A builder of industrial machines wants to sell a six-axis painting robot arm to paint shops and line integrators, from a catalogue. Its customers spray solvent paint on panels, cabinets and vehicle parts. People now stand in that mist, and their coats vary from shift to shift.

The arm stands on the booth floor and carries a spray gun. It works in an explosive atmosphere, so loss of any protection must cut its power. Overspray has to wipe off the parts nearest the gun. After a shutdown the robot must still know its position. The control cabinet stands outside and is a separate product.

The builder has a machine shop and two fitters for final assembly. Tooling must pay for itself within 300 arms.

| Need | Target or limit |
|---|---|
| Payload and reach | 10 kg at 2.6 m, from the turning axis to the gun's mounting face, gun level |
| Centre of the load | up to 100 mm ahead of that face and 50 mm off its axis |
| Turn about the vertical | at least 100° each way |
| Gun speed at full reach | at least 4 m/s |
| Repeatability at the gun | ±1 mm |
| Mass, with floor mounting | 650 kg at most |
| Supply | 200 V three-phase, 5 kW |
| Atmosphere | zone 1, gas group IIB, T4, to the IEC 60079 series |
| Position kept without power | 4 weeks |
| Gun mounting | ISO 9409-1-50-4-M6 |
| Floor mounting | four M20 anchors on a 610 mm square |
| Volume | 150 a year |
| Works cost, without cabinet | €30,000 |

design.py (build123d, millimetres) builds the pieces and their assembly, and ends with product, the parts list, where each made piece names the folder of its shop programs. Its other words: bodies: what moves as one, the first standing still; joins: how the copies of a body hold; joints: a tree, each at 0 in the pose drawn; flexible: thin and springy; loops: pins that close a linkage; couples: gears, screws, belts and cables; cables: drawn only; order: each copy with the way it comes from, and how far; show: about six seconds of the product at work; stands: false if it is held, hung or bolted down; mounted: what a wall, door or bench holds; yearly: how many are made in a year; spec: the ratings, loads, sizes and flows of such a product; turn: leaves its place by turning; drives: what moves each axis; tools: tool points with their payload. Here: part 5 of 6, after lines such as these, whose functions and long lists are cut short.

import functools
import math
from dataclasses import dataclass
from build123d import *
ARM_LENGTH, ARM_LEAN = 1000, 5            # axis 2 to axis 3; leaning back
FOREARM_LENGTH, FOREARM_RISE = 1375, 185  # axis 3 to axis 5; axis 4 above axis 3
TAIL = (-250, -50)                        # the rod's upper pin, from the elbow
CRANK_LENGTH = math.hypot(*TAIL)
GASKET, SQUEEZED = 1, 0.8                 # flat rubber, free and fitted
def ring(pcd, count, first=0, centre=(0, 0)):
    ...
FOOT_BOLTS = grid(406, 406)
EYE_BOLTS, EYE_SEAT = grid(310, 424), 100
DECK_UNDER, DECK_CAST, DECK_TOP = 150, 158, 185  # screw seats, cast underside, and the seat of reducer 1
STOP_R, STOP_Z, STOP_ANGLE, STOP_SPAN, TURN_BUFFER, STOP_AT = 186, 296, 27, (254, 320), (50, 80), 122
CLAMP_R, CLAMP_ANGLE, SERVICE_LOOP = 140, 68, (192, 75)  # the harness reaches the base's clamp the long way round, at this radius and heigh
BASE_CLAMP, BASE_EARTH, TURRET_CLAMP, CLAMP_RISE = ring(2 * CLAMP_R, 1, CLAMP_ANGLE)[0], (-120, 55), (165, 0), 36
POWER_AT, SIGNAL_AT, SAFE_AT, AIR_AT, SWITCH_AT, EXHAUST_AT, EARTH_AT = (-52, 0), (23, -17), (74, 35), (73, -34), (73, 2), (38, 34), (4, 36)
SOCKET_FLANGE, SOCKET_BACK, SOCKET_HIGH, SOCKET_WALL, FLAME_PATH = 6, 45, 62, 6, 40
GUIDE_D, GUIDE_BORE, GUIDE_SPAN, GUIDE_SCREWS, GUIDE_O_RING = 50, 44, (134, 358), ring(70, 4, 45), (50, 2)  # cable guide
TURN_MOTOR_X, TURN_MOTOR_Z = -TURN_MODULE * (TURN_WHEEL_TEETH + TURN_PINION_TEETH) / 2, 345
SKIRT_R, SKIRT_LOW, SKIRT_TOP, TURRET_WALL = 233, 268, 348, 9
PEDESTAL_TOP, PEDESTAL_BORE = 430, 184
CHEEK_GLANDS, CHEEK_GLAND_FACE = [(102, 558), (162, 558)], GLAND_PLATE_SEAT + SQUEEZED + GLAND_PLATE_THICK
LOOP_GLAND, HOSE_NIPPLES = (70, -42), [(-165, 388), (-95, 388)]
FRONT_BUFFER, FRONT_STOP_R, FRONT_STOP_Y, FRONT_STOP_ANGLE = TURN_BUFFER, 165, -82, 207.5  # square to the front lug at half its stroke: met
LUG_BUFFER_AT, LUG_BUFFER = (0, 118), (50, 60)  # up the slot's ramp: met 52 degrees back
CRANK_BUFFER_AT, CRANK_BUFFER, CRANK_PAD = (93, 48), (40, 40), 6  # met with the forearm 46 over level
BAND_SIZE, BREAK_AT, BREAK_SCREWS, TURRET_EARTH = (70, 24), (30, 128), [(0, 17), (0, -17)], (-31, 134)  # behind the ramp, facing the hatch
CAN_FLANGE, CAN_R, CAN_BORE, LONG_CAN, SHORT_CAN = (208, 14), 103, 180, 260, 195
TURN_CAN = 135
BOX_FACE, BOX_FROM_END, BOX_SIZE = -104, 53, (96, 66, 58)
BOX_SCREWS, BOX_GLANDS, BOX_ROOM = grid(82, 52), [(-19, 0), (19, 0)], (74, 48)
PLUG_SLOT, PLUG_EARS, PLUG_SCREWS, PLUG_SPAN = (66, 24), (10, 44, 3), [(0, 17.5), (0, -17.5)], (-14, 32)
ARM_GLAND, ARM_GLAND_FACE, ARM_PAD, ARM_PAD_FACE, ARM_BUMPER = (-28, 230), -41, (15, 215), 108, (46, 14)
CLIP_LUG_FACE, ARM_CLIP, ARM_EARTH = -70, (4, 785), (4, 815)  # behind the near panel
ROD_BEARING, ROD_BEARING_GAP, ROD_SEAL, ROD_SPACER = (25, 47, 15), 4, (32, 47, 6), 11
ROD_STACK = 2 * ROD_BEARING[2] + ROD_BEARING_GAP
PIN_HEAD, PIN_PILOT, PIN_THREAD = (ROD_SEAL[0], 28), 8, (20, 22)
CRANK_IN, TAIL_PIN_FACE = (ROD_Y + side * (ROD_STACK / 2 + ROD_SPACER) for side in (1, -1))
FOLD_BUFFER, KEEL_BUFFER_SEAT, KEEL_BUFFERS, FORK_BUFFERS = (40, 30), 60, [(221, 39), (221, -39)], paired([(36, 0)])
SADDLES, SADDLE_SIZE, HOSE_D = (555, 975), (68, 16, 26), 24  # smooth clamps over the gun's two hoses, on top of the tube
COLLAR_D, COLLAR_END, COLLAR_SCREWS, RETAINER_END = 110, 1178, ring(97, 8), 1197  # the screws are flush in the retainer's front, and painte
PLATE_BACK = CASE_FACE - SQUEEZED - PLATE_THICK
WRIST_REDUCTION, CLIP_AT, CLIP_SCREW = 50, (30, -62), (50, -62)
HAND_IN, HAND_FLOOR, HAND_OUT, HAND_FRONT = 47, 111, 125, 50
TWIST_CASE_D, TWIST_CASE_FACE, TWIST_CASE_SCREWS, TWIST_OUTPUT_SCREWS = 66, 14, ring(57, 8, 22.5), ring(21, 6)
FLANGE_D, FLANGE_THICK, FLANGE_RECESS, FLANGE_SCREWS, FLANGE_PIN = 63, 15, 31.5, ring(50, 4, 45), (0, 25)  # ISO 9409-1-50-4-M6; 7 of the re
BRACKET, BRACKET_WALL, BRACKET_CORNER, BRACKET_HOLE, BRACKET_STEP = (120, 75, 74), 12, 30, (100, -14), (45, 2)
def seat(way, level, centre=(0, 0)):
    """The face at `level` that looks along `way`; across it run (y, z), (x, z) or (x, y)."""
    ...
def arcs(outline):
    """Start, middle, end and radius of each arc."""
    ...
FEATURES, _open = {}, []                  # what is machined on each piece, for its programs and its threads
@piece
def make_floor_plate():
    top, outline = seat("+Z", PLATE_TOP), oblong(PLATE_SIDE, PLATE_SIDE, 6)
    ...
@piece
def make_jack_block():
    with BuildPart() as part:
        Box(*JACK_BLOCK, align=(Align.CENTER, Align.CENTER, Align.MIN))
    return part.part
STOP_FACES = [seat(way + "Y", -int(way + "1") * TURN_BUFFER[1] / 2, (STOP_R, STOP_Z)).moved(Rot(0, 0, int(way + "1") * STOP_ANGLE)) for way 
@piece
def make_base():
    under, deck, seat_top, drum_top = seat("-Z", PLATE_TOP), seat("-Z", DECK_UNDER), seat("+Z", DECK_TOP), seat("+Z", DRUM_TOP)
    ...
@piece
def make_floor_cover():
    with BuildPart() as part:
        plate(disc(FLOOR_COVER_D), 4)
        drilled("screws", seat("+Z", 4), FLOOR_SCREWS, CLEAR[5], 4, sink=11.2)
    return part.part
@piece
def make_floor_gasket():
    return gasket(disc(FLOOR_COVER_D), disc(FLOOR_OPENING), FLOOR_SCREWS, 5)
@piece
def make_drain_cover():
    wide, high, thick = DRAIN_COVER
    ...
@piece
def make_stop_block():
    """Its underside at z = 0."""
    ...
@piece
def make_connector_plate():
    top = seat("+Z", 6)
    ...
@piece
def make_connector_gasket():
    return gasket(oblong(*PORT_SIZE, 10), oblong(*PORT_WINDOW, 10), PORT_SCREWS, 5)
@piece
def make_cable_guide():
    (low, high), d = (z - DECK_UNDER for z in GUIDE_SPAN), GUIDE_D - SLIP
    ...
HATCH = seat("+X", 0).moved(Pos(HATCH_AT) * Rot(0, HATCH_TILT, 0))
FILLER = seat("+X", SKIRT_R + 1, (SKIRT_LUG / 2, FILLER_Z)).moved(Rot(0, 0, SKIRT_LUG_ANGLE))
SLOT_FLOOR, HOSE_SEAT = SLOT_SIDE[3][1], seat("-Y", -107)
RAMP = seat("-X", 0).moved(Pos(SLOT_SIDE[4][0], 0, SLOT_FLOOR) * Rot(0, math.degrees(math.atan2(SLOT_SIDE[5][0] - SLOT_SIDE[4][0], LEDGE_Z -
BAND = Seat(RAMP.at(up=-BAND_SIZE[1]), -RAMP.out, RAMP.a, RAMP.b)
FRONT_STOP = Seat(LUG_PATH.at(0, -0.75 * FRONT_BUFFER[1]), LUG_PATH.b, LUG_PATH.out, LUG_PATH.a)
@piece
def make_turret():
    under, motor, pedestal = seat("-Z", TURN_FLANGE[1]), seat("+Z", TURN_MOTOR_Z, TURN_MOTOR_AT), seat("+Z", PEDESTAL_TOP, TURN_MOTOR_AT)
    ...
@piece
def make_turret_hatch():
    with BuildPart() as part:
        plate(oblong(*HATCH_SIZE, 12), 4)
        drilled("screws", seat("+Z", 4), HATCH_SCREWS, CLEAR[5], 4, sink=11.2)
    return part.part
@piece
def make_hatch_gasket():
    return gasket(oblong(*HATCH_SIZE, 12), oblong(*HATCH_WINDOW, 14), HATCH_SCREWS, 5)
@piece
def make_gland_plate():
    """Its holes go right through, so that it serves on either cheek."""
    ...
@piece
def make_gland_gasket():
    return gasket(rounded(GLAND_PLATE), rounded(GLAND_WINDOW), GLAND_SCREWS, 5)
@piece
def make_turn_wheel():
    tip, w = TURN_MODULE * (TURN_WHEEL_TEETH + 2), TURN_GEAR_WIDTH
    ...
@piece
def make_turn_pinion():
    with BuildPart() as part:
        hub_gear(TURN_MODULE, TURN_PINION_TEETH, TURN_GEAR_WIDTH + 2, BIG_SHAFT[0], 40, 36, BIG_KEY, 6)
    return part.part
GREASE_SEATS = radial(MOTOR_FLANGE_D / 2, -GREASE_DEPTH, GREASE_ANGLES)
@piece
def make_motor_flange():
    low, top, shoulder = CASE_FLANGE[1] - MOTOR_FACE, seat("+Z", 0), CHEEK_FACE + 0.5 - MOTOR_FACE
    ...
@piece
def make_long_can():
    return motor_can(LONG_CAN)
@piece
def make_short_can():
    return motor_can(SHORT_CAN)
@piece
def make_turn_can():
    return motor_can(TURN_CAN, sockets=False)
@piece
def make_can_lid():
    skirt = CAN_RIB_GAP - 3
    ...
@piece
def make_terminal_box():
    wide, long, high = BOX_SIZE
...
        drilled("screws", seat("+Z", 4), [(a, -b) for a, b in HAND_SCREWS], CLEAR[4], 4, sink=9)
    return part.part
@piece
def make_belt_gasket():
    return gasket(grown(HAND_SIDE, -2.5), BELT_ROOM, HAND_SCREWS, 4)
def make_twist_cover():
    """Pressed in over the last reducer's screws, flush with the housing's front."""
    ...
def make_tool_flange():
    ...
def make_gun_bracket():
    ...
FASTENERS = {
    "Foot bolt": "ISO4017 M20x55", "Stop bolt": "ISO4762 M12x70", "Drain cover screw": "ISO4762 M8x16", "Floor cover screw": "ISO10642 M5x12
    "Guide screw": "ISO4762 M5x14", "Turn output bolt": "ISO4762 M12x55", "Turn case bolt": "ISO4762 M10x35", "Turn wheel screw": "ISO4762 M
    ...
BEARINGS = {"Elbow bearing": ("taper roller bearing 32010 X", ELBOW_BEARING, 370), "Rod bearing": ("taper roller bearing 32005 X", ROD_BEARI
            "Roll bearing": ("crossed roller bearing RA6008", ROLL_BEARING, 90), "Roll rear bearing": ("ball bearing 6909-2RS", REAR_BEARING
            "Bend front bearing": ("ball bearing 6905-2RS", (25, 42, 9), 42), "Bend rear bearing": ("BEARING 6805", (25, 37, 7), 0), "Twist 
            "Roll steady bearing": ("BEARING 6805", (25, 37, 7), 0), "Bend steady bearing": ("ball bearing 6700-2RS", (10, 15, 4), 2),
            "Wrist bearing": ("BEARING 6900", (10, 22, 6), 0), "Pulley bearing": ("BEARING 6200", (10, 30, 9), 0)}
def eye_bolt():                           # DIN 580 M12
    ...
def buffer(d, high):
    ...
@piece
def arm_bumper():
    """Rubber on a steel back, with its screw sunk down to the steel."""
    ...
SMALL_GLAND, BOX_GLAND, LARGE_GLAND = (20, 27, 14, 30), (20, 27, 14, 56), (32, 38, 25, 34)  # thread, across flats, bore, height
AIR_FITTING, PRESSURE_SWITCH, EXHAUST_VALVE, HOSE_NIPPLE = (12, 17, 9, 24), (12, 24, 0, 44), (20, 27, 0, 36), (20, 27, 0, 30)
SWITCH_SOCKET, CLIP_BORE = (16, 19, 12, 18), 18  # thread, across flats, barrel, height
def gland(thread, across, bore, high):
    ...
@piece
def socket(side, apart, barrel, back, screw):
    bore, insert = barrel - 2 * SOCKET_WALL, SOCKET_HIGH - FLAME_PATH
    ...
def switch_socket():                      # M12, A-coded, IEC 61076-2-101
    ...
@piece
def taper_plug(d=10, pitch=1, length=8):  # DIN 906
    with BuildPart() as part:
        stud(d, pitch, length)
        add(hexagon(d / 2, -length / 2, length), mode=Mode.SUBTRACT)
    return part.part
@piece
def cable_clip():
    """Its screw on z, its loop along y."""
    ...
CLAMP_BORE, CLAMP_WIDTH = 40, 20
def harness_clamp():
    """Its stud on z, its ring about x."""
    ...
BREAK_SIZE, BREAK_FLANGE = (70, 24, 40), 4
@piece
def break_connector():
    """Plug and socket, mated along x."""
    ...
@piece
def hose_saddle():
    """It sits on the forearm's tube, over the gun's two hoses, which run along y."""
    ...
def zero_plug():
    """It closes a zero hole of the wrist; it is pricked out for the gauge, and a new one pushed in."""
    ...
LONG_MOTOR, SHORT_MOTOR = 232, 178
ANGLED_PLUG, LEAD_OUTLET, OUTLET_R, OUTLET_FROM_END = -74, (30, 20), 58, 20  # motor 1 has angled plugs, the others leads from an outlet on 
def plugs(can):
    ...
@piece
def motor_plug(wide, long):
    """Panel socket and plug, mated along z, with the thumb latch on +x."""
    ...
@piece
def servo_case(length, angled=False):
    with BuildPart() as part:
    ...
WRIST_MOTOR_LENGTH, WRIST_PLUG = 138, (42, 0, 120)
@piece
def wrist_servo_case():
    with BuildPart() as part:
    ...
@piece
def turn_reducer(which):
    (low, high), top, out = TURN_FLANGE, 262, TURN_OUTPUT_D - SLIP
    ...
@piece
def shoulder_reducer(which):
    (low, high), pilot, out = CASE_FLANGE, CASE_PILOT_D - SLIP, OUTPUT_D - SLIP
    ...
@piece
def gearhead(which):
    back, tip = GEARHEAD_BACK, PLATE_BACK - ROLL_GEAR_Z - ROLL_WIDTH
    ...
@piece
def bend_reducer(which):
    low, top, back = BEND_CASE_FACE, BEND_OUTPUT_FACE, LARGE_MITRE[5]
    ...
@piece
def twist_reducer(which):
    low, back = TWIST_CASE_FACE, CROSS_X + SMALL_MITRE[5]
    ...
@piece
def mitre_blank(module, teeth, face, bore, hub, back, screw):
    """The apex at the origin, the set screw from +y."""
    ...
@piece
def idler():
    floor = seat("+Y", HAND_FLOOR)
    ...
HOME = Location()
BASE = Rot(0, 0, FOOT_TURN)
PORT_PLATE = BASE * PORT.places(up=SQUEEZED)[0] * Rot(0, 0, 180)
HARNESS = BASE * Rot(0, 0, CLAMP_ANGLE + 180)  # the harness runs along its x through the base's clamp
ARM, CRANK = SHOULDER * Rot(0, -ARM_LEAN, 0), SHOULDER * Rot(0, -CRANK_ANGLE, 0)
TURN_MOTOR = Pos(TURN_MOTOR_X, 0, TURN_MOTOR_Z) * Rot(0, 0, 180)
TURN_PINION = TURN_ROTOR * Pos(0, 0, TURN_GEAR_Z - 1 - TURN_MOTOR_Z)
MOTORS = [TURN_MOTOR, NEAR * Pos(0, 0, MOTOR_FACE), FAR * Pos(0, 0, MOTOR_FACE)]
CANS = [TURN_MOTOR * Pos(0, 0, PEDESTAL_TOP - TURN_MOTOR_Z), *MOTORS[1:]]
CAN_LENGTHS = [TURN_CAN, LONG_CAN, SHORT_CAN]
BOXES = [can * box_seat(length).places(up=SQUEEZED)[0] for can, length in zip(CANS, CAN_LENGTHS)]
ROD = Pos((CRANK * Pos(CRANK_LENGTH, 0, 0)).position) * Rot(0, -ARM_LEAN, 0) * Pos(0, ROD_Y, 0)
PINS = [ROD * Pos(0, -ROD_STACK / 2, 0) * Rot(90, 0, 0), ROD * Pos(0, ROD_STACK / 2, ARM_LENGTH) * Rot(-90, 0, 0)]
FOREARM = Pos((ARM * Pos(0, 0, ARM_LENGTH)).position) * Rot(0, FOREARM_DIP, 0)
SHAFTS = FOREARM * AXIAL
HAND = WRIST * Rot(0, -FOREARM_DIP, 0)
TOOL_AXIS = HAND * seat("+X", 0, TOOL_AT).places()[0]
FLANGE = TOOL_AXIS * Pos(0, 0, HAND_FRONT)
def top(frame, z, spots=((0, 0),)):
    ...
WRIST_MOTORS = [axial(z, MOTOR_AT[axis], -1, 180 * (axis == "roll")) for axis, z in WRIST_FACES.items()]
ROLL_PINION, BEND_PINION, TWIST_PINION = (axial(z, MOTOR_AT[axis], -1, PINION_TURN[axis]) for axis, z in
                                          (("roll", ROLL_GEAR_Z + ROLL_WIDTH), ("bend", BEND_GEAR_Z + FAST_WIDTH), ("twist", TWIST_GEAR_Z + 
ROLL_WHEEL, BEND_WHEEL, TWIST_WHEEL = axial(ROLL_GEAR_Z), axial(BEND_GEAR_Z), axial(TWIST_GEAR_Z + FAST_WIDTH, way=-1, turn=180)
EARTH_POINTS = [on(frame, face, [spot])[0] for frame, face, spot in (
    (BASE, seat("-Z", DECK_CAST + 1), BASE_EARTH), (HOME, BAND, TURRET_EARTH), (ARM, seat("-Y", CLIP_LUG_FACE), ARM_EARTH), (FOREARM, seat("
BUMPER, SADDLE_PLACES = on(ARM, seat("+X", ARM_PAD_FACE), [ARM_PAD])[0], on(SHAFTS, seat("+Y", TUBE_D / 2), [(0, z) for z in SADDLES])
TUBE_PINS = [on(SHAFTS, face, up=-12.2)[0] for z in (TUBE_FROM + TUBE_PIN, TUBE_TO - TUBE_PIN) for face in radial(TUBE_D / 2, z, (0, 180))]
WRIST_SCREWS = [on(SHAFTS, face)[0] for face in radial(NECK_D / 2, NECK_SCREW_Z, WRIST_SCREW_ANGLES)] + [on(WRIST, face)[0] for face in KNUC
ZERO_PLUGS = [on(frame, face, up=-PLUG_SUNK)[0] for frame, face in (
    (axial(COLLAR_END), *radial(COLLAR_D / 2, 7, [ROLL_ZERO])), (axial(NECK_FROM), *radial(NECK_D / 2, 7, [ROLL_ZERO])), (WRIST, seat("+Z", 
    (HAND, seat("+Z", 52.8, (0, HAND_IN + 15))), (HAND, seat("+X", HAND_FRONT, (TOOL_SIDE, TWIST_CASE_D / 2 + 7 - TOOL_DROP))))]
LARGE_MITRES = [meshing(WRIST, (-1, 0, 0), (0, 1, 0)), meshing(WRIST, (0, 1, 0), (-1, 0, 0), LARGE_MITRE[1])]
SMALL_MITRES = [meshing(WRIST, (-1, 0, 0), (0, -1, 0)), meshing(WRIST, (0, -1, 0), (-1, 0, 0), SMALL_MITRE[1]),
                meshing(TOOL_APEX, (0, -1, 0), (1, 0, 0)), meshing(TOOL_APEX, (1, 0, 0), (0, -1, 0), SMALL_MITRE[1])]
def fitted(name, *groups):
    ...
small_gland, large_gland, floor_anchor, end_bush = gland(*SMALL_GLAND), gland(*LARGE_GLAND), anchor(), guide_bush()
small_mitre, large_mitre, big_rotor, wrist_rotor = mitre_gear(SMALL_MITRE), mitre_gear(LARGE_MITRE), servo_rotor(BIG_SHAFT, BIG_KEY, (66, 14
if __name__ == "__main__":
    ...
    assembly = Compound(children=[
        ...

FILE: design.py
        TOOL_AXIS * Pos(0, 0, 47) * make_twist_cover(),  # Twist cover-1
        *[place * zero_plug() for place in ZERO_PLUGS],  # Zero plug
        FLANGE * make_tool_flange(),  # Tool flange-1
        *fitted("Flange screw", top(FLANGE, 4, TWIST_OUTPUT_SCREWS)),  # Flange screw
        *fitted("Tool dowel", top(FLANGE, FLANGE_THICK - 6, [FLANGE_PIN])),  # Tool dowel
        HAND * Pos(HAND_FRONT + FLANGE_THICK, *TOOL_AT) * make_gun_bracket(),  # Gun bracket-1
        *fitted("Bracket screw", top(FLANGE, FLANGE_THICK + BRACKET_WALL, FLANGE_SCREWS)),  # Bracket screw
    ])


# ---- The product
WHITE, GREY, BLUE, RED_OXIDE, BLACK, BARE = "#e8e8ec paint", "#d8d8dc paint", "#2f9be0 paint", "#5c3a32 paint", "blackened steel", "aluminium"
A356, A6061, S235, S355, CRMO, CASE_STEEL = "aluminium A356", "aluminium 6061-T6", "mild steel S235", "structural steel S355", "alloy steel 42CrMo4", "case-hardening steel 16MnCr5"
MADE = {
    "Floor plate": (S235, RED_OXIDE), "Jack block": (S235, RED_OXIDE), "Base": ("cast iron", BLUE), "Floor cover": (A6061, BLUE), "Drain cover": (S235, RED_OXIDE), "Stop block": (S235, BLACK), "Connector plate": (A6061, BLUE),
    "Cable guide": ("steel C45", BLACK), "Turret": ("ductile iron", WHITE), "Turret hatch": (A6061, WHITE), "Gland plate": (A6061, WHITE),
    "Turn wheel": (CASE_STEEL, "steel"), "Turn pinion": (CASE_STEEL, "steel"), "Motor flange": (A6061, "#1c1c1e paint"), "Turn can": (A356, GREY), "Long can": (A356, GREY), "Short can": (A356, GREY), "Can lid": (A6061, WHITE),
    "Terminal box": (A6061, WHITE), "Blanking plate": (A6061, WHITE), "Lower arm": (A356, WHITE), "Near panel": (A6061, WHITE), "Far panel": (A6061, WHITE), "Elbow cap": (A6061, WHITE),
    "Elbow shaft": (CRMO, "steel"), "Elbow spacer": (CRMO, "steel"), "Crank": ("ductile iron", WHITE), "Rod": (A356, WHITE), "Rod pin": (CRMO, BLACK), "Rod spacer": (CRMO, BLACK), "Rod sleeve": (CRMO, BLACK),
    "Elbow housing": (A356, WHITE), "Gear case": (A356, BARE), "Teardrop cover": (A356, WHITE), "Side hatch": (A6061, WHITE), "Cone": (A356, WHITE), "Forearm tube": (A6061, WHITE),
    "Collar": (A6061, WHITE), "Seal retainer": (A6061, WHITE), "Motor plate": (A6061, BARE),
    **{f"{axis} {gear}": (CASE_STEEL, "steel") for axis in ("Roll", "Bend", "Twist") for gear in ("pinion", "wheel")},
    **{name: (S355, "steel") for name in ("Roll tail", "Roll tube", "Roll head")}, **{name: ("hardened shaft steel", "steel") for name in ("Bend tube", "Twist shaft")},
    "Roll steady": ("acetal (POM)", "white plastic"), "Bend steady": ("acetal (POM)", "white plastic"), "Through shaft": (CRMO, "steel"), "Cross shaft": (CRMO, "steel"),
    "Neck": (A6061, WHITE), "Knuckle": (A356, WHITE), "End housing": (A356, WHITE), "Belt cover": (A6061, WHITE), "Tool flange": ("stainless steel 303", "stainless steel"), "Gun bracket": (A6061, GREY),
    **{f"{cover} gasket": ("rubber FKM", "#b9bbc0 rubber") for cover in ("Floor", "Connector", "Hatch", "Gland", "Box", "Panel", "Side hatch", "Cover", "Plate", "Belt")},
    "Twist cover": ("acetal (POM)", "white plastic"), "Pulley spacer": (CRMO, BLACK), "Mesh eccentric": (CRMO, BLACK)}


def folder(name):
    return name.lower().replace(" ", "_")


def threads(part):
    found = []
    for f in FEATURES.get(id(part), []):
        if f["kind"] == "tap":
            found += [{"male": False, "d": f["d"], "pitch": f["pitch"], "from": f["on"].at(*s), "to": f["on"].at(*s, -f["depth"])} for s in f["spots"]]
        elif f["kind"] == "thread":
            face = f.get("on", seat("+Z", 0))
            found.append({"male": True, "d": f["d"], "pitch": f["pitch"], "from": face.at(up=f["span"][1]), "to": face.at(up=f["span"][0])})
    return {"threads": found} if found else {}


def pin_thread(male, face):
    return {"male": male, "d": PIN_THREAD[0], "pitch": 1.5, "from": face.at(up=-PIN_PILOT), "to": face.at(up=2 - PIN_PILOT - PIN_THREAD[1])}


def bought(what, grams, finish="steel", part=None, material="steel"):
    return {"bought": what, "grams": grams, "finish": finish, "material": material, **(threads(part) if part else {})}


def unit(name, what, make, **grams):
    return {f"{name} {which}": bought(what, g, part=make(which)) for which, g in grams.items()}


def each(name, *numbers):
    """Copies 1 to n, or first to last."""
    first, last = numbers if len(numbers) == 2 else (1, numbers[0] if numbers else 1)
    return [f"{name}-{k}" for k in range(first, last + 1)]


def one(*names):
    return [name if name[0] == "@" or name[-1].isdigit() else name + "-1" for name in names]


def both(name, k=1):
    return [f"{name} inner-{k}", f"{name} outer-{k}"]


def along(frame, way=(0, 0, 1)):
    return (frame * Pos(way)).position - frame.position


BODIES = {"base": []}


def put(body, copies, way=None, travel=60, **more):
    """A step of the order; body is that of all its copies, or one for each."""
    copies = one(copies) if isinstance(copies, str) else copies
    for copy, name in zip(copies, body if isinstance(body, tuple) else [body] * len(copies)):
        if name:
            BODIES.setdefault(name, []).append(copy)
    return {"put": copies, **({"from": way, "travel": travel} if way else {}), **more}


def group(name, way, travel, *steps, **more):
    return [{"group": name, "steps": [s for step in steps for s in (step if isinstance(step, list) else [step])]}, put(None, "@" + name, way, travel, **more)]


def hinge(name, parent, frame, way=(0, 0, 1), **more):
    return {"name": name, "type": "hinge", "on": parent, "moves": more.pop("moves", name), "at": frame.position, "axis": along(frame, way), **more}


def couple(follows, drive, ratio, *between, **more):
    return {"follows": follows, "drive": drive, **({"ratio": ratio} if ratio else {}), "between": one(*between), **more}


def cable(d, finish, *runs):
    """runs: (body, frame, [(point, direction), ...])"""
    return {"d": d, "finish": finish, "through": [[body, (frame * Pos(p)).position, along(frame, way)] for body, frame, points in runs for p, way in points]}


UP, DOWN, LEFT, RIGHT, AHEAD, BEHIND = (0, 0, 1), (0, 0, -1), (0, 1, 0), (0, -1, 0), (1, 0, 0), (-1, 0, 0)
FORWARD, BACK, OVER, UNDER, OUTWARD = along(SHAFTS), along(SHAFTS, DOWN), along(FOREARM), along(FOREARM, DOWN), along(PORT_PLATE)
Y = (0, 1, 0)


def geared(body, gear, screw, place, way, travel, reach=25):
    return [put(body, gear, way, travel), put(body, screw, along(place, Y), reach)]


def from_outside(body, name, frame, spots, way, travel):
    """Copies under an overhang, each brought in from its own side."""
    return [put(body, f"{name}-{k}", path=[Vector(way) * travel, along(frame, Vector(*spot).normalized() * 260)]) for k, spot in enumerate(spots, 1)]


def canned(k):
    way = along(CANS[k - 1])
    return [*group(f"can {k}", way, 300, put("turret", ("Turn can", "Long can", "Short can")[k - 1]), put("turret", f"Can O-ring-{k}", -way, 20), put("turret", f"Lid O-ring-{k}", way, 20)),
            put("turret", each("Can screw", 4 * k - 3, 4 * k), way, 40), put("turret", f"Can lid-{k}", way, 30), put("turret", f"Lid washer-{k}", way, 20), put("turret", f"Lid screw-{k}", way, 30),
            put("turret", f"Box gasket-{k}", along(BOXES[k - 1]), 15)]


def earthed(body, k, reach=25):
    """Washer, lug and screw of an earth point."""
    way = along(EARTH_POINTS[k - 1])
    return [put(body, copy, way, reach) for copy in (f"Earth washer-{k + 2}", f"Earth lug-{k + 2}", f"Earth screw-{k}")]


def radially(body, name, places, first, last, travel):
    return [put(body, f"{name}-{k}", along(places[k - 1]), travel) for k in range(first, last + 1)]


def with_o_rings(link, name, k, path):
    way = (RIGHT, LEFT)[k - 1]
    return group(link, None, 0, put(link, name), put(link, [f"Output O-ring-{k}", f"Hub O-ring-{k + 1}"], way, 15), path=path)


def shoulder_drive(k, axis, link):
    way = (RIGHT, LEFT)[k - 1]
    return [put(link, each("Output bolt", 12 * k - 11, 12 * k), way, 140), put("turret", f"Case O-ring-{k}", way, 40), put("turret", f"Motor flange-{k}", way, 60), put("turret", each("Case bolt", 12 * k - 11, 12 * k), way, 110),
            *(put("turret", f"Reducer plug-{2 * k - 1 + n}", along(MOTORS[k], rim.out), 15) for n, rim in enumerate(GREASE_SEATS, 1)), put("turret", f"Motor O-ring-{k + 1}", way, 15),
            put(("turret", f"{axis} rotor"), one(f"{axis.title()} motor", f"{axis.title()} rotor"), way, 80), put("turret", each("Motor screw", 4 * k + 1, 4 * k + 4), way, 40), *canned(k + 1),
            put("turret", [f"Motor plug-{k}", f"Encoder plug-{k}"], DOWN, 25), put("turret", each("Plug screw", 4 * k - 3, 4 * k), DOWN, 45),
            put("turret", f"Terminal box-{k}", DOWN, 45), put("turret", each("Box screw", 4 * k - 3, 4 * k), DOWN, 80), put("turret", each("Box gland", 2 * k - 1, 2 * k), DOWN, 20)]


def gland_plate(k):
    way = (RIGHT, LEFT)[k - 1]
    return [put("turret", f"Gland gasket-{k}", way, 15), put("turret", f"Gland plate-{k}", way, 15), put("turret", each("Gland plate screw", 4 * k - 3, 4 * k) + each("Cheek gland", 2 * k - 1, 2 * k), way, 20)]


def elbow_side(k):
    way = (RIGHT, LEFT)[k - 1]
    return [put("forearm", f"Elbow spacer-{k}", way, 80), put("arm", f"Elbow seal-{k}", way, 80), put(("forearm", "arm"), both("Elbow bearing", k), way, 70), put("arm", f"Elbow shim-{k}", way, 45),
            put("arm", f"Cap O-ring-{k}", way, 15), put("arm", f"Elbow cap-{k}", way, 45), put("arm", each("Cap screw", 4 * k - 3, 4 * k), way, 30),
            put("arm", f"Panel gasket-{k}", way, 15), put("arm", ("Near panel", "Far panel")[k - 1], way, 15), put("arm", each("Panel screw", 6 * k - 5, 6 * k), way, 20)]


def rod_eye(k, link, way):
    back = -Vector(way)
    return [put((link, "rod"), both("Rod bearing", 2 * k - 1), way, 30), put(link, f"Rod sleeve-{k}", back, 40), put((link, "rod"), both("Rod bearing", 2 * k), back, 30),
            put("rod", f"Rod seal-{2 * k - 1}", way, 15), put("rod", f"Rod seal-{2 * k}", back, 15), put(link, f"Rod spacer-{k}", back, 15), put("rod", f"Rod plug-{k}", along(ROD, BEHIND), 15)]


def wrist_motor(k, axis):
    return [put(("forearm", f"{axis} rotor"), [f"Wrist motor-{k}", f"Wrist rotor-{k}"], BACK, 50), put("forearm", each("Wrist motor screw", 4 * k - 3, 4 * k), BACK, 25)]


def steadied(name, k, inner, outer, way, travel):
    return group(f"{name.lower()} {k}", way, travel, put(outer, f"{name}-{k}"), put((inner, outer), both(f"{name} bearing", k), BACK, 15), put(outer, f"{name} O-ring-{k}", FORWARD, 15))


def keyed(body, k, gear, name="Bend key"):
    return put(body, f"{name}-{k}", along(gear, AHEAD), 10)


def mitred(body, k, way, travel):
    """Key, small mitre gear and set screw."""
    return [keyed(body, k, SMALL_MITRES[k - 1], "Twist key"), *geared(body, f"Small mitre gear-{k}", f"Mitre set screw-{k}", SMALL_MITRES[k - 1], way, travel)]


TURN_DRIVE = group(
    "body", UP, 60, put("turret", "Turret"), put("turret", "Guide seal", DOWN, 110),
    group("turn reducer", DOWN, 90, put(("turret", "base", "turn input"), one("Turn reducer case", "Turn reducer output", "Turn reducer input")),
          put("turn input", "Turn wheel", UP, 20), put("turn input", each("Turn wheel screw", 6), UP, 25)),
    put("turret", each("Turn case bolt", 12), DOWN, 50),
    group("base", DOWN, 150, put("base", "Base"), put("base", one("Deck O-ring", "Hub O-ring"), UP, 90), put("base", "Turn seal", UP, 30), put("base", "Stop block", UP, 20), put("base", each("Stop bolt", 2), UP, 90),
          *(put("base", f"Turn buffer-{k}", along(BASE, face.out), 20) for k, face in enumerate(STOP_FACES, 1))),
    put("base", each("Turn output bolt", 10), DOWN, 70), put("base", "Guide O-ring", DOWN, 20), put("base", "Cable guide", DOWN, 240), put("base", each("Guide screw", 4), DOWN, 25),
    put("base", "Guide bush-1", DOWN, 20), put("base", "Harness clamp-1", DOWN, 20), earthed("base", 1),
    put("base", "Floor gasket", DOWN, 15), put("base", "Floor cover", DOWN, 15), put("base", each("Floor cover screw", 12), DOWN, 20))
CONNECTORS = group(
    "connectors", OUTWARD, 70, put("base", "Connector plate"), put("base", one("Switch socket", "Purge air fitting", "Exhaust valve"), OUTWARD, 25), put("base", "Pressure switch", -OUTWARD, 20),
    *(put("base", name, -OUTWARD, 30) for name in ("Earth washer-1", "Earth lug-1", "Earth bolt")), *(put("base", name, OUTWARD, 25) for name in ("Earth washer-2", "Earth lug-2", "Earth nut")),
    put("base", one("Power socket", "Signal socket"), OUTWARD, 60), put("base", each("Power socket screw", 4) + each("Signal socket screw", 4), OUTWARD, 75))
END_HOUSING = group(
    "end housing", LEFT, 90, put("end housing", "End housing"), put(("through shaft", "end housing"), both("Wrist bearing", 2), RIGHT, 70), put(("cross shaft", "end housing"), both("Wrist bearing", 3), LEFT, 80),
    group("cross shaft", LEFT, 80, put("cross shaft", "Cross shaft"), mitred("cross shaft", 3, RIGHT, 30)),
    put(("cross shaft", "end housing"), both("Pulley bearing"), LEFT, 35),
    group("twist reducer", AHEAD, 90, put(("end housing", "twist input", "flange"), one("Twist reducer case", "Twist reducer input", "Twist reducer output")),
          mitred("twist input", 4, BEHIND, 25)),
    put("end housing", each("Twist case screw", 8), AHEAD, 45), put("end housing", "Twist cover", AHEAD, 20),
    group("tool flange", AHEAD, 15, put("flange", "Tool flange"), put("flange", "Tool dowel", AHEAD, 20)),  # the dowel is pressed in while the flange lies on the anvil
    put("flange", each("Flange screw", 6), AHEAD, 25))
KNUCKLE = group(
    "knuckle", FORWARD, 80, put("knuckle", "Knuckle"), put(("through shaft", "knuckle"), both("Wrist bearing", 1), LEFT, 90),
    group("through shaft", LEFT, 90, put("through shaft", "Through shaft"), mitred("through shaft", 2, RIGHT, 30)),
    group("bend reducer", LEFT, 120, put(("knuckle", "bend input", "end housing"), one("Bend reducer case", "Bend reducer input", "Bend reducer output")),
          keyed("bend input", 3, LARGE_MITRES[1]), geared("bend input", "Large mitre gear-2", "Gear set screw-6", LARGE_MITRES[1], RIGHT, 30)),
    put("knuckle", each("Bend case screw", 8), LEFT, 25), END_HOUSING, put("end housing", each("Bend output screw", 8), LEFT, 50), put("through shaft", "Pulley spacer", LEFT, 25),
    group("belt drive", LEFT, 25, put(("through shaft", "cross shaft"), each("Pulley", 2)), put("end housing", "Belt", in_place="wound")),  # an endless belt, laid round both pulleys
    put(("through shaft", "cross shaft"), each("Pulley washer", 2), LEFT, 15),
    put(("through shaft", "cross shaft"), each("Pulley screw", 2), LEFT, 20), put("end housing", "Belt idler", LEFT, 25), put("end housing", "Idler screw", LEFT, 25),
    put("end housing", "Belt gasket", LEFT, 15), put("end housing", "Belt cover", LEFT, 15), put("end housing", each("Belt cover screw", 5), LEFT, 20), put("knuckle", "Grease plug", RIGHT, 20))
WRIST_AND_SHAFTS = group(
    "wrist", FORWARD, 1200, put("knuckle", "Roll tube"), put("knuckle", "Roll tail", BACK, 50), put("knuckle", "Roll head", FORWARD, 50),
    put(("knuckle", "forearm"), both("Roll bearing"), FORWARD, 70), put("knuckle", "Roll retaining ring", FORWARD, 65),
    group("seal retainer", FORWARD, 70, put("forearm", "Seal retainer"), put("forearm", "Roll seal", FORWARD, 20)),
    group("middle shaft", FORWARD, 1175, put("middle shaft", "Bend tube"), steadied("Roll steady", 1, "middle shaft", "knuckle", FORWARD, 650)),
    put("knuckle", "Neck", FORWARD, 170), radially("knuckle", "Wrist screw", WRIST_SCREWS, 1, 6, 30), put(("middle shaft", "knuckle"), both("Bend front bearing"), FORWARD, 35),
    put("knuckle", "Bend seal", BACK, 45), put(("middle shaft", "knuckle"), both("Bend rear bearing"), BACK, 40),
    keyed("middle shaft", 2, LARGE_MITRES[0]), geared("middle shaft", "Large mitre gear-1", "Gear set screw-5", LARGE_MITRES[0], FORWARD, 25),
    group("inner shaft", FORWARD, 1325, put("inner shaft", "Twist shaft"), steadied("Bend steady", 1, "inner shaft", "middle shaft", BACK, 460), steadied("Bend steady", 2, "inner shaft", "middle shaft", FORWARD, 450),
          put(("inner shaft", "middle shaft"), both("Twist shaft bearing", 1), FORWARD, 25), mitred("inner shaft", 1, FORWARD, 20)),
    put("middle shaft", "Twist seal", BACK, 40), put("inner shaft", "Twist retaining ring-2", BACK, 35), put(("inner shaft", "middle shaft"), both("Twist shaft bearing", 2), BACK, 35),
    keyed("inner shaft", 5, TWIST_WHEEL, "Twist key"), KNUCKLE, radially("knuckle", "Wrist screw", WRIST_SCREWS, 7, 12, 30))
WRIST_DRIVES = group(
    "wrist motors", BACK, 90, put("forearm", "Motor plate"), put("forearm", one("Gearhead O-ring") + each("Wrist motor O-ring", 2) + each("Gear case plug", 2), BACK, 15),
    put(("forearm", "roll pinion", "roll rotor"), one("Roll gearhead case", "Roll gearhead output", "Roll gearhead input"), BACK, 90), put("forearm", each("Gearhead screw", 4), BACK, 30),
    put("forearm", "Mesh eccentric", BACK, 60), put("forearm", "Eccentric screw", BACK, 30),
    wrist_motor(1, "roll"), wrist_motor(2, "bend"), wrist_motor(3, "twist"), put("roll pinion", "Roll pinion", FORWARD, 45),
    geared("twist rotor", "Twist pinion", "Gear set screw-2", TWIST_PINION, FORWARD, 35), geared("bend rotor", "Bend pinion", "Gear set screw-1", BEND_PINION, FORWARD, 45),
    put("forearm", "Cable clip", BACK, 30), put("forearm", "Clip screw", BACK, 25))
UPPER_ARM = group(
    "forearm", OVER, 200, put("forearm", "Elbow housing"), earthed("forearm", 4), put("forearm", each("Dowel", 2), OVER, 20), put("forearm", "Gear case", OVER, 30), put("forearm", each("Gear case bolt", 6), UNDER, 35),
    put("forearm", each("Fold buffer", 2), UNDER, 25), put("forearm", each("Dowel", 3, 4), FORWARD, 20), put("forearm", "Case seal", FORWARD, 20),
    group("tube", FORWARD, 30, put("forearm", "Cone"), put("forearm", "Forearm tube", FORWARD, 80), put("forearm", "Collar", FORWARD, 60), radially("forearm", "Tube pin", TUBE_PINS, 1, 4, 20),
          put("forearm", each("Hose saddle", 2), OVER, 25), put("forearm", each("Saddle screw", 2), OVER, 40), put("forearm", each("Draw spacer", 2), BACK, 15), put("forearm", "Cover seal", BACK, 15)),
    put("forearm", each("Cone screw", 8), FORWARD, 90), WRIST_AND_SHAFTS, from_outside("forearm", "Collar screw", SHAFTS, COLLAR_SCREWS, FORWARD, 60), put(("knuckle", "forearm"), both("Roll rear bearing"), BACK, 110),
    put("knuckle", "Roll key", path=[(0, 10, 0), BACK * 110]), put("knuckle", "Roll wheel", BACK, 90),
    put("middle shaft", "Bend key", path=[(0, 10, 0), BACK * 80]), geared("middle shaft", "Bend wheel", "Gear set screw-3", BEND_WHEEL, BACK, 60, 100), geared("inner shaft", "Twist wheel", "Gear set screw-4", TWIST_WHEEL, BACK, 35, 105),
    put("inner shaft", "Twist retaining ring-1", BACK, 15), put("forearm", each("Key hole plug", 2), OVER, 20), put("forearm", each("Plate dowel", 2), BACK, 20), put("forearm", "Plate gasket", BACK, 25), WRIST_DRIVES, put("forearm", each("Plate screw", 8), BACK, 30))
ORDER = [
    put("base", "Floor plate"), put("base", "Jack block", UP, 20), put("base", each("Floor anchor", 4) + each("Foot dowel", 2), UP, 40), *TURN_DRIVE,
    *from_outside("base", "Foot washer", BASE, FOOT_BOLTS, UP, 90), *from_outside("base", "Foot bolt", BASE, FOOT_BOLTS, UP, 90), *from_outside("base", "Eye bolt", BASE, EYE_BOLTS, UP, 30),
    put("base", "Drain plug", -OUTWARD, 20), put("base", "Drain cover", -OUTWARD, 20), put("base", each("Drain cover screw", 2), -OUTWARD, 25),
    put("base", "Connector gasket", OUTWARD, 15), *CONNECTORS, put("base", each("Connector plate screw", 6), OUTWARD, 25),

    put("base", "Guide bush-2", path=[(0, 0, 15), (TURN_MOTOR_X, 0, 0), (0, 0, 90)]), put("turret", "Harness clamp-2", path=[(0, 0, 50), (-20, -163, 0), (0, 0, 137), (0, -100, 0)]),
    put("turret", "Break connector", BAND.out, 120), put("turret", each("Break connector screw", 2), BAND.out, 120), *earthed("turret", 2, 120), *gland_plate(1), *gland_plate(2), put("turret", each("Cheek plug", 3), RIGHT, 15),
    put("turret", "Motor O-ring-1", UP, 100),
    *group("turn motor", UP, 180, put(("turret", "turn rotor"), one("Turn motor", "Turn rotor")), geared("turn rotor", "Turn pinion", "Pinion set screw-1", TURN_PINION, DOWN, 45)),
    put("turret", each("Motor screw", 4), UP, 40), put("turret", "Reducer plug-1", FILLER.out, 20), *canned(1), put("turret", "Blanking plate", LEFT, 15), put("turret", each("Blanking screw", 4), LEFT, 20),
    put("turret", "Loop gland", path=[(0, 0, 150), (-300, 0, 0)]), put("turret", "Front buffer", FRONT_STOP.out, 25),
    put("turret", one("Lug buffer", "Crank buffer"), RAMP.out, 25), put("turret", each("Hose nipple", 2), RIGHT, 20),
    *(put(("turret", link, rotor), [f"Shoulder reducer {which}-{k}" for which in ("case", "output", "input")], way, 130) for k, link, rotor, way in ((1, "arm", "shoulder rotor", RIGHT), (2, "crank", "elbow rotor", LEFT))),
    *with_o_rings("crank", "Crank", 2, [(0, -3, 0), (0, 0, 320)]), *shoulder_drive(2, "elbow", "crank"), *with_o_rings("arm", "Lower arm", 1, [(0, 3.5, 0), (0, 0, 340)]), *shoulder_drive(1, "shoulder", "arm"),
    put("arm", "Loop gland-2", along(ARM, BEHIND), 20), put("arm", "Arm bumper", along(BUMPER), 20), put("arm", "Bumper screw", along(BUMPER), 30), put("arm", each("Fold buffer", 3, 4), along(ARM, FORK_STOP.out), 25),
    *earthed("arm", 3, 70), put("arm", "Cable clip-2", RIGHT, 70), put("arm", "Clip screw-2", RIGHT, 70), *UPPER_ARM,
    put("forearm", "Elbow shaft", RIGHT, 260), put("forearm", each("Shaft set screw", 2), UNDER, 35), *elbow_side(1), *elbow_side(2),
    *group("rod", None, 0, put("rod", "Rod"), rod_eye(1, "crank", RIGHT), rod_eye(2, "forearm", LEFT), turn={"at": PINS[1].position, "axis": Y, "angle": 10}, path=[(0, 1.5, 0), (-150, 0, 0)]),
    put("forearm", "Rod pin-2", LEFT, 120), put("crank", "Rod pin-1", RIGHT, 90),
    put("forearm", "Cover gasket", path=[OVER * 2, BACK * 600]), put("forearm", "Teardrop cover", path=[BACK * 30, OVER * 260]),
    put("forearm", each("Draw screw", 2), FORWARD, 45), put("forearm", each("Cover screw", 10), UNDER, 25),
    *(step for k, way in ((1, RIGHT), (2, LEFT)) for step in (put("forearm", f"Side hatch gasket-{k}", way, 15), put("forearm", f"Side hatch-{k}", way, 15), put("forearm", [*each("Side hatch screw", 4 * k - 3, 4 * k), f"Test plug-{k}"], way, 25))),
    put("turret", "Hatch gasket", HATCH.out, 15), put("turret", "Turret hatch", HATCH.out, 15), put("turret", each("Turret hatch screw", 6), HATCH.out, 20),
    *(put(body, f"Zero plug-{k}", along(ZERO_PLUGS[k - 1]), 15) for k, body in enumerate(("forearm", "knuckle", "knuckle", "end housing", "end housing"), 1)),
    put("flange", "Gun bracket", AHEAD, 20), put("flange", each("Bracket screw", 4), AHEAD, 30)]

# ---- Electrics. The cabinet holds the six amplifiers, the 24 V supply, the purge controller and the stop chain; the robot's cables end at its three sockets.
#   Rails: motor power 200 V three-phase from the amplifiers, 45 A peak an axis; brakes 24 V, 4.5 A in all; encoders 5 V, 1.2 A.
#     Gears in the encoders keep count of the turns without any supply, so nothing stays live when the rails are cut.
#   Turn, shoulder and elbow: amplifiers 1 to 3 and brake outputs 1 to 3, by the power socket and a cable each of 4 x 2.5 + 2 x 0.75 mm2;
#     their encoders go to feedback inputs 1 to 3 by a shielded cable each and the signal socket.
#   Roll, bend and twist: amplifiers, brake outputs and feedback inputs 4 to 6, by a hybrid cable each of 4 x 0.5 + 2 x 0.35 mm2 and two shielded pairs;
#     behind the connector plate the pairs are led across to the signal socket. These three part at the break connector behind the turret's hatch.
#   Poles: 18 phases, 12 for the brakes and earth in the power socket; 24 for the encoders and 6 shields in the signal socket.
#     Both are flameproof, as their contacts lie outside the purge. The 4 intrinsically safe poles of the two switches have blue leads and the
#     switch socket to themselves, 50 or more from any other pole.
#   Behind the connector plate every cable, tube and lead has a service loop: the plate comes out 200 with the robot on its floor plate.
#   Each motor's thermal protector is read by its encoder, and trips its amplifier.
#   Pressure switch and the exhaust valve's flow switch: safety inputs 1 and 2, through intrinsic safety barriers in the cabinet. The purge timer runs only while air leaves by the valve.
#     Until it has run out, and at any loss of pressure, the 200 V, 24 V and 5 V rails are all cut, which sets the brakes. A stop button drops the contactors and sets the brakes.
#   Earth: from the power socket to the earth bolt, whose outer lug takes the booth's bond; on by 4 mm2 leads to a screw in base, turret, lower arm and elbow housing; and to each motor by its cable's fourth core.
#   Cables are pulled in with their contacts crimped on, and the plugs' shells are fitted afterwards.
#   Twist: axis 1 turns its 120 degrees either way in 640 of harness between two clamps, the elbow its 60 in 450 between two clips; the cables are rated for 360 degrees a metre.
# Purge: four tubes take clean air from the fitting to the far ends, which are the three motor cans and the teardrop cover. It flows back round the cables,
#   through the conduits, the lower arm, the turret and the cable guide, and leaves the base by the exhaust valve. The regulator is in the booth's air unit.
POWER_D, ENCODER_D, HYBRID_D, AIR_D, LEAD_D, CONDUIT_D, LOOP_D = 10, 6, 7, 4, 4, 20, 28
LANES, THIN_LANES = ring(29, 9), ring(8, 5)  # in the cable guide: nine cables round four tubes and the earth lead
LOOM, ABREAST = ring(8.2, 3) + [(-6.9, 0), (3.45, 5.98)], [(a, 0) for a in (7.2, 0, -7.2, -12.9, 12.9)]  # three hybrid cables, a tube and the earth lead: laced, and side by side
SOCKET_END, HARNESS_R = 6 - SOCKET_BACK, 45


def in_lane(lane, points, normal=Y):
    """The way of one cable in a bundle that bends about `normal`."""
    return [(Vector(p) + Vector(normal).cross(Vector(way).normalized()) * lane[0] + Vector(normal) * lane[1], way) for p, way in points]


def through_guide(lane):
    """From the base's clamp, in a slack loop and up the cable guide, to the turret's clamp. The harness lies straight with axis 1 in mid range."""
    r, (low, high), base_z, turret_z = HARNESS_R, GUIDE_SPAN, DECK_CAST + 1 - CLAMP_RISE, SKIRT_TOP + CLAMP_RISE
    gripped = lambda x, z: [((x + end * CLAMP_WIDTH / 2, 0, z), AHEAD) for end in (-1, 1)]
    return [("base", HARNESS, in_lane(lane, [*gripped(-CLAMP_R, base_z), ((-88, 0, 93), (1, 0, -2.2)), ((-r, 0, 62), AHEAD), ((0, 0, 62 + r), UP), ((0, 0, low + 4), UP)])),
            ("turret", HOME, in_lane(lane, [((0, 0, high - 2), UP), ((r, 0, high - 2 + r), AHEAD), *gripped(TURRET_CLAMP[0], turret_z)]))]


def service_loop(lane, joins=0):
    """From behind the connector plate, round the inside of the drum and under its ribs, to the base's clamp; joins: the place at which a line comes into the bundle."""
    (r, z), flat = SERVICE_LOOP, (lane[1], -lane[0])
    gathered = [((-108, -32, 108), (0.6, -1, -0.25)), ((-78, -118, 86), (0.35, -1, -0.15))]
    round_drum = [((x, y, z), (-y / r, x / r, 0)) for x, y in ring(2 * r, 9, -85)[:3]]
    rising = [((-CLAMP_R - CLAMP_WIDTH / 2 - HARNESS_R, HARNESS_R, DECK_CAST - CLAMP_RISE - 14), (0, -1, 0.45))]
    return [("base", BASE, in_lane(flat, gathered[joins:] + round_drum, UP)), ("base", HARNESS, in_lane(flat, rising, UP)), *through_guide(lane)]


def from_base(at, pin, lane, level=SOCKET_END, joins=0):
    """From the back of a socket."""
    return [("base", PORT_PLATE, [((at[0] + pin[0], at[1] + pin[1], level), DOWN)]), *service_loop(lane, joins)]


def to_turn_motor(k):
    (x, z), y, low = plugs(SHORT_CAN)[k], 74 + 11 * k, 376 - 4 * k
    back = [((208 + 8 * k, 42, low + 5), LEFT), ((172, y, low), BEHIND), ((TURN_MOTOR_X - x + 48, y, low), BEHIND)]
    return [("turret", HOME, back), ("turret", TURN_MOTOR, [((x, ANGLED_PLUG, z - 60), UP), ((x, ANGLED_PLUG, z - 22), UP)])]


def to_turn_can():
    return [("turret", HOME, [((204, -38, 372), RIGHT), ((170, -76, 366), BEHIND), ((TURN_MOTOR_X + 45, -76, 372), BEHIND), *(((TURN_MOTOR_X, -76, z), UP) for z in (420, PEDESTAL_TOP + TURN_CAN - 22))])]


def conduit(side, k):
    """Under a shoulder can, from the cheek to the terminal box."""
    (x, z), box = CHEEK_GLANDS[k], BOXES[1 + (side > 0)]
    tip = (box * Pos(*BOX_GLANDS[k if side < 0 else 1 - k], BOX_SIZE[2] + BOX_GLAND[3])).position
    out = CHEEK_GLAND_FACE + SMALL_GLAND[3]
    return [((x, side * out, z), (0, side, 0)), ((x + 10, side * (out + 62), z - 55), (0.25, side * 0.35, -1)), ((0.45 * x + 0.55 * tip.X, side * (out + 20) / 2 + tip.Y / 2, tip.Z - 105), (0.7, side, 0)), (tip, UP)]


def to_shoulder_motor(side, k):
    (x, z), box = CHEEK_GLANDS[k], BOXES[1 + (side > 0)]
    inside = [((206 + 14 * k, side * (56 - 4 * k), 402 - 2 * k), (0, side, 0.5)), ((x + 30, side * 152, 480), (-0.5, side * 0.2, 1)), ((x, side * (CHEEK_GLAND_FACE - 14), z), (0, side, 0))]
    plug = PLUG_SPAN[1] - SQUEEZED
    return [("turret", HOME, inside + conduit(side, k)), ("turret", box, [((*BOX_GLANDS[k if side < 0 else 1 - k], plug), DOWN)])]


def motor_lead(side, k):
    """From the outlet on the motor, loosely round its encoder, to the back of its socket."""
    n = 1 + (side > 0)
    x, z, outlet = *plugs(CAN_LENGTHS[n])[k if side < 0 else 1 - k], (LONG_MOTOR, SHORT_MOTOR)[n - 1] - OUTLET_FROM_END
    way = math.copysign(1, x)
    return ("turret", MOTORS[n], [((way * LEAD_OUTLET[0] / 2, OUTLET_R, outlet), (way, 0, 0)), ((way * 76, 8, outlet + 10), RIGHT),
                                  ((way * 46, -42, (outlet + z) / 2 + 4), (-way, -0.8, -0.2)), ((x, BOX_FACE - PLUG_SPAN[0], z), RIGHT)])


def to_can(side):
    """A purge tube beside the encoder's cable, and on between the plugs to the can's far end."""
    (_, _, points), (_, box, _) = to_shoulder_motor(side, 1)
    beside = Pos(0.1 - (ENCODER_D + AIR_D) / 2, 0, 0)
    return [("turret", beside, points), ("turret", beside * box, [((*BOX_GLANDS[side < 0], BOX_SIZE[2] - 6), DOWN)]), ("turret", box, [((0, 0, 6), DOWN)]),
            ("turret", MOTORS[1 + (side > 0)], [((0, -76, z), DOWN) for z in (CAN_LENGTHS[1 + (side > 0)] - BOX_FROM_END - 28, 30)])]


def at_break(k, end):
    return BAND.at(BREAK_AT[0] + end * BREAK_SIZE[0] / 2, BREAK_AT[1], 10 + 10 * k), -BAND.a


def to_break(k):
    return [("turret", HOME, [(BAND.at(30 - 8 * k, -32, 34 + 2 * k), BAND.b + BAND.a * 0.5), (BAND.at(100, 88, 10 + 10 * k), BAND.b), at_break(k, 1)])]


def arm_loop(lane=(0, 0)):
    """From the turret's floor, in a free loop, into the back of the lower arm. It is 860 long: the arm at its forward stop takes up 720, and no bend is under 85 in radius."""
    (x, y), (across, up) = LOOP_GLAND, ARM_GLAND
    loop = [((x, y, SLOT_FLOOR + LARGE_GLAND[3]), UP), ((11, -30, 634), (-0.85, 0.1, 0.5)), ((-128, -22, 661), (-0.9, 0, 0.4)), ((-190, -22, 746), (-0.1, 0, 1)), ((45, -72, 973), (0.7, 0.3, 0.65))]
    return [("turret", HOME, in_lane(lane, loop)), ("arm", ARM, in_lane(lane, [((ARM_GLAND_FACE - LARGE_GLAND[3], across, up), AHEAD)]))]


def up_the_arm(k):
    """From under the turret's gland to the clip behind the near panel."""
    (x, y), (across, up) = LOOP_GLAND, ARM_GLAND
    clip = (ARM_CLIP[0] + CLIP_SCREW[0] - CLIP_AT[0], CLIP_LUG_FACE - CLIP_BORE / 2 - 2.5)
    return [("turret", HOME, in_lane(LOOM[k], [((x + 48, y, 412), BEHIND), ((x, y, SLOT_FLOOR - 30), UP)])), *arm_loop(LOOM[k]),
            ("arm", ARM, in_lane(LOOM[k], [((ARM_GLAND_FACE + 12, across, up), AHEAD), ((clip[0], across, up + 60), UP), ((clip[0] + 4, -40, 670), (0, -0.25, 1)), *(((*clip, ARM_CLIP[1] + end), UP) for end in (-10, 10))]))]


def over_elbow(k):
    """Side by side past the bearing, and laced again through the elbow shaft."""
    (a, b), z = LOOM[k], ARM_LENGTH
    flat = [((0, -110.5, z - 105), UP), ((0, -111, z - 48), (0, -0.05, 1)), ((0, -115, z - 22), UP), ((0, -92, z + 2), LEFT)]
    return [("arm", ARM, in_lane((0, ABREAST[k][0]), flat, AHEAD)), ("forearm", FOREARM, in_lane((-b, a), [((0, -30, 0), LEFT), ((0, 4, 34), UP)], AHEAD))]


def to_clip(k):
    """Through the clip on the motor plate."""
    clip = (PLATE_BACK - CLIP_BORE / 2 - 2.5, CLIP_AT[0])
    return [*up_the_arm(k), *over_elbow(k), ("forearm", FOREARM, in_lane(LOOM[k], [((*clip, FOREARM_RISE + CLIP_AT[1] + end), UP) for end in (-10, 10)]))]


def to_wrist_motor(k):
    motor = FOREARM.inverse() * WRIST_MOTORS[k]
    plug, out = (motor * Pos(WRIST_PLUG)).position, along(motor, AHEAD)
    start = [at_break(k, -1), (BAND.at(-45, 88, 10 + 10 * k), -BAND.b), (BAND.at(LOOM[k][1] - 58, -30, 22 - LOOM[k][0]), -BAND.b)]
    return [("turret", HOME, start), *to_clip(k), ("forearm", FOREARM, [((-8, CLIP_AT[0] + LOOM[k][1], (178, 205, 162)[k]), (-1, 0, 0.3 * (k == 1))), (plug + (out + AHEAD) * 26, BEHIND), (plug, -out)])]


def lug(k, way):
    """A lead's end on the lug of an earth point: it leaves upward, or arrives downward."""
    return [(("base", "turret", "arm", "forearm")[k], EARTH_POINTS[k], [(Vector(0, 0, 4) + Vector(way[:2]).normalized() * math.copysign(7, way[2]), way)])]


def hank(face, turns, drift):
    """Turns of hose, each an outline on the face, one in front of the other."""
    return [(face.at(*p, drift * k), (face.b * (p[0] - a) - face.a * (p[1] - b)).normalized())
            for k, outline in enumerate(turns) for (a, b, _), arc in zip(outline, arcs(outline)) for p in arc[:3]]


def hanging(at, lean):
    return seat("-Y", 0).moved(Pos(at) * Rot(-lean, 0, 0))


def hose_end(k):
    return [(HOSE_SEAT.at(*HOSE_NIPPLES[k], HOSE_NIPPLE[3]), RIGHT)]


# The gun's paint and air hoses, parked on blind nipples and coiled behind the shoulder; they are dressed along the arm when a gun is fitted
LARGE_HANK, SMALL_HANK = hanging((-45, -235, 610), 17), hanging((-222, -165, 480), 9)
HOSES = [
    hose_end(0) + hank(SMALL_HANK, [[(20, 85, 72), (0, 0, 78)], [(12, 70, 72), (8, 12, 72)]], 22)
    + hank(LARGE_HANK, [[(62, 325, 72), (0, 0, 104)], [(50, 290, 72), (8, 25, 90)], [(30, 250, 72), (14, 60, 78)]], 0),
    hose_end(1) + [((-20, -235, 450), (1, -0.4, 0.8))] + hank(LARGE_HANK.lifted(24), [[(58, 305, 72), (2, 10, 98)], [(20, 195, 72), (0, 120, 72)], [(40, 275, 72), (22, 20, 76)]], 12)
    + [((60, -300, 600), (-0.2, -0.1, -1)), ((0, -315, 390), (-0.25, 0, -1)), ((-22, -320, 275), DOWN), ((78, -320, 178), AHEAD), ((178, -312, 280), UP), ((120, -318, 405), (-0.5, 0, 1)), ((50, -335, 560), (-0.3, 0.1, 1))]]
PINS_USED, GREEN_YELLOW, SAFE_BLUE = ring(20, 6), "yellow green rubber", "#6fb7e8 rubber"
CABLES = [
    *(cable(d, finish, *from_base(at, PINS_USED[2 * axis], LANES[lanes[k]]), *run(k))
      for axis, (run, lanes) in enumerate(((to_turn_motor, (1, 0)), (functools.partial(to_shoulder_motor, -1), (7, 8)), (functools.partial(to_shoulder_motor, 1), (3, 2))))
      for k, (d, finish, at) in enumerate(((POWER_D, "orange rubber", POWER_AT), (ENCODER_D, "green rubber", SIGNAL_AT)))),
    *(cable(HYBRID_D, "orange rubber", *from_base(POWER_AT, PINS_USED[2 * k + 1], LANES[4 + k]), *to_break(k)) for k in range(3)), *(cable(HYBRID_D, "orange rubber", *to_wrist_motor(k)) for k in range(3)),
    *(cable(CONDUIT_D, "#b9bbc0 plastic", ("turret", HOME, conduit(side, k))) for side in (-1, 1) for k in (0, 1)), cable(LOOP_D, "black rubber", *arm_loop()),
    *(cable(d, finish, motor_lead(side, k)) for side in (-1, 1) for k, (d, finish) in enumerate(((POWER_D, "orange rubber"), (ENCODER_D, "green rubber")))),
    *(cable(AIR_D, "blue plastic", *from_base(AIR_AT, pin, THIN_LANES[lane], -2, 1), *run) for pin, (lane, run) in zip(ring(5, 4), (
        (0, to_turn_can()), (1, to_can(1)), (4, to_can(-1)), (3, [("turret", HOME, [((196, -32, 404), (0, -1, 0.4))]), *to_clip(3), ("forearm", FOREARM, [((10, 22, 260), UP)])])))),
    cable(LEAD_D, GREEN_YELLOW, ("base", PORT_PLATE, [((POWER_AT[0], POWER_AT[1] + 20, SOCKET_END), DOWN), ((POWER_AT[0] + 18, POWER_AT[1] + 28, SOCKET_END - 18), (1, 0.4, 0)),
                                                      ((EARTH_AT[0] - 18, EARTH_AT[1], -32), (0.2, 0, 1)), ((EARTH_AT[0] - 7, EARTH_AT[1], -4), (1, 0, 1))])),
    cable(LEAD_D, GREEN_YELLOW, ("base", PORT_PLATE, [((EARTH_AT[0], EARTH_AT[1] - 7, -4), (-0.3, -1, -0.6)), ((EARTH_AT[0] - 16, -25, -26), (0, -1, -0.3))]),
          ("base", BASE, [((-170, 50, 62), (0.6, 1, -0.2)), ((-105, 160, 62), AHEAD), ((-60, 105, 100), (0, -1, 0.7))]), *lug(0, (-1, 0, -0.3))),
    cable(LEAD_D, GREEN_YELLOW, *lug(0, (0, 1, 0.3)), *service_loop(THIN_LANES[2]), ("turret", HOME, [(BAND.at(-25, -20, 52), BAND.b - BAND.a * 0.5)]), *lug(1, (0, 1, -0.3))),
    cable(LEAD_D, GREEN_YELLOW, *lug(1, (-0.5, -1, 0.3)), ("turret", HOME, [(BAND.at(-75, -30, 22), BAND.a * 0.2 - BAND.b)]), *up_the_arm(4), *lug(2, (-1, 0, -0.2))),
    cable(LEAD_D, GREEN_YELLOW, *lug(2, (0, 1, 0.5)), *over_elbow(4), ("forearm", FOREARM, [((-12, 36, 98), (-0.6, 1, 0))]), *lug(3, (-1, 1, -0.3))),
    cable(LEAD_D, SAFE_BLUE, ("base", PORT_PLATE, [((*EXHAUST_AT, -2), DOWN), (((EXHAUST_AT[0] + SAFE_AT[0]) / 2, SAFE_AT[1], -20), AHEAD), ((SAFE_AT[0], SAFE_AT[1] + 2.5, -2), UP)])),
    cable(ENCODER_D, "grey rubber", ("base", PORT_PLATE, [((POWER_AT[0] + 14, POWER_AT[1] - 16, SOCKET_END), DOWN), ((POWER_AT[0] + 38, POWER_AT[1] - 21, SOCKET_END - 24), (1, -0.2, 0)), ((SIGNAL_AT[0] - 13, SIGNAL_AT[1] - 10, SOCKET_END), UP)])),
    cable(LEAD_D, SAFE_BLUE, ("base", PORT_PLATE, [((*SWITCH_AT, -PRESSURE_SWITCH[3]), DOWN), ((SWITCH_AT[0], SWITCH_AT[1] + 15, -PRESSURE_SWITCH[3] - 15), LEFT), *(((SAFE_AT[0], SAFE_AT[1] - 2.5, z), UP) for z in (-PRESSURE_SWITCH[3], -2))])),
    *(cable(HOSE_D, "black rubber", ("turret", HOME, hose)) for hose in HOSES)]

SERVO = "AC servo motor {} with 24 V brake {} N m, absolute encoder with geared turn counter, thermal protector and shaft seal"
BIG, MIDDLE, SMALL = SERVO.format("3 kW 14.3 N m 130 frame", 16), SERVO.format("2 kW 9.55 N m 130 frame", 13.7), SERVO.format("400 W 1.27 N m 60 frame", 1.3)
PAINTED = ("Panel screw", "Cap screw", "Turret hatch screw", "Side hatch screw", "Belt cover screw", "Box screw", "Gland plate screw", "Wrist screw", "Collar screw", "Saddle screw", "Grease plug")  # coated with the covers
SEAL = lambda size, grams: bought("FKM rotary lip seal {} x {} x {}".format(*size), grams, "black rubber", material="rubber FKM")
product = {
    "name": "Six-axis painting robot arm", "yearly": 150, "stands": False, "mounted": ["Floor plate-1", *each("Floor anchor", 4)],
    "pieces": {
        **{name: {"folder": folder(name), "material": material, "finish": finish} for name, (material, finish) in MADE.items()},
        **{name: {"folder": folder(name), "material": MADE[name][0], "finish": MADE[name][1], "threads": [pin_thread(name == "Rod pin", face)]} for name, face in (
            ("Rod pin", seat("+Z", -ROD_STACK - ROD_SPACER)), ("Crank", seat("-Y", CRANK_IN, (CRANK_LENGTH, 0))), ("Elbow housing", seat("+Y", TAIL_PIN_FACE, TAIL)))},
        **{name: {"bought": size, **({"finish": WHITE} if name in PAINTED else {})} for name, size in FASTENERS.items()}, "Foot washer": {"bought": "ISO7089 M20"},
        **{f"{name} {which}": bought(what, grams * share) if grams else {"bought": what} for name, (what, _, grams) in BEARINGS.items() for which, share in (("inner", 0.4), ("outer", 0.6))},
        "Eye bolt": bought("eye bolt DIN 580 M12", 180, "zinc steel", eye_bolt()),
        "Floor anchor": bought("bonded anchor stud M20 with washer and nut", 210, "zinc steel"),
        **{name: bought("polyurethane buffer {} x {} with M8 stud".format(*size), grams, "black rubber", buffer(*size), "TPU") for name, size, grams in (
            ("Turn buffer", TURN_BUFFER, 210), ("Front buffer", FRONT_BUFFER, 210), ("Lug buffer", LUG_BUFFER, 165), ("Crank buffer", CRANK_BUFFER, 80), ("Fold buffer", FOLD_BUFFER, 65))},
        "Arm bumper": bought("polyurethane pad {0} x {0} x {1} on a steel back".format(*ARM_BUMPER), 70, "#5c2a26 rubber", material="TPU"),
        "Power socket": bought("flameproof keyed panel receptacle Ex db IIB T4, size 50, potted, with its gasket, 37 poles for 2.5 mm2, 25 A, 750 V", 1100, "nickel", material="brass"),
        "Signal socket": bought("flameproof keyed panel receptacle Ex db IIB T4, size 40, potted, with its gasket, 30 poles for 1.5 mm2, 10 A", 760, "nickel", material="brass"),
        "Switch socket": bought("keyed M12 panel socket for intrinsically safe circuits Ex ia, blue, 4 poles, M16 x 1.5, with its seal", 18, "#6fb7e8 plastic", switch_socket(), "brass"),
        "Break connector": bought("keyed plug and socket with flange, 42 crimp poles, 10 A, 250 V", 90, "grey plastic", material="PC"),
        "Motor plug": bought("keyed plug and panel socket with thumb latch, 6 crimp poles, 30 A, 600 V", 25, "black plastic", material="PBT-GF30 V0"),
        "Encoder plug": bought("keyed plug and panel socket with thumb latch, 8 crimp poles, 3 A", 12, "grey plastic", material="PBT-GF30 V0"),
        "Earth lug": bought("ring terminal M6 for 6 mm2", 0.6, "nickel", material="copper"), "Earth washer": bought("serrated lock washer DIN 6798 A M6", 0.35), "Earth nut": {"bought": "ISO4032 M6"},
        "Exhaust valve": bought("purge relief valve M20 x 1.5 with spark arrester and flow switch, opens at 500 Pa", 80, "stainless steel", gland(*EXHAUST_VALVE)),
        "Purge air fitting": bought("push-in air distributor M12 x 1.5, one 8 mm tube to four of 4 mm", 20, "nickel", gland(*AIR_FITTING), "brass"),
        "Pressure switch": bought("differential pressure switch, trips at 100 Pa falling, 24 V, M12 x 1.5", 60, "stainless steel", gland(*PRESSURE_SWITCH)),
        "Cheek gland": bought("conduit gland M20 x 1.5", 55, "black paint", gland(*SMALL_GLAND), "brass"),
        "Hose nipple": bought("blind hose nipple M20 x 1.5", 90, "black paint", gland(*HOSE_NIPPLE), "brass"),
        "Cable clip": bought("cushioned P-clip for 18 mm, M5", 12, "zinc steel"), "Harness clamp": bought("rubber-lined pipe clamp for 40 mm with M8 stud", 80, "zinc steel", harness_clamp()),
        "Guide bush": bought("push-on end bush for 50 mm conduit", 5, "black plastic", material="HDPE"), "Hose saddle": bought("smooth clamp for two 24 mm hoses on a 90 mm tube, M4", 16, "white plastic", material="PA6"),
        "Zero plug": bought("flush push-in plug for a 4 mm hole", 0.06, "white plastic", material="HDPE"),
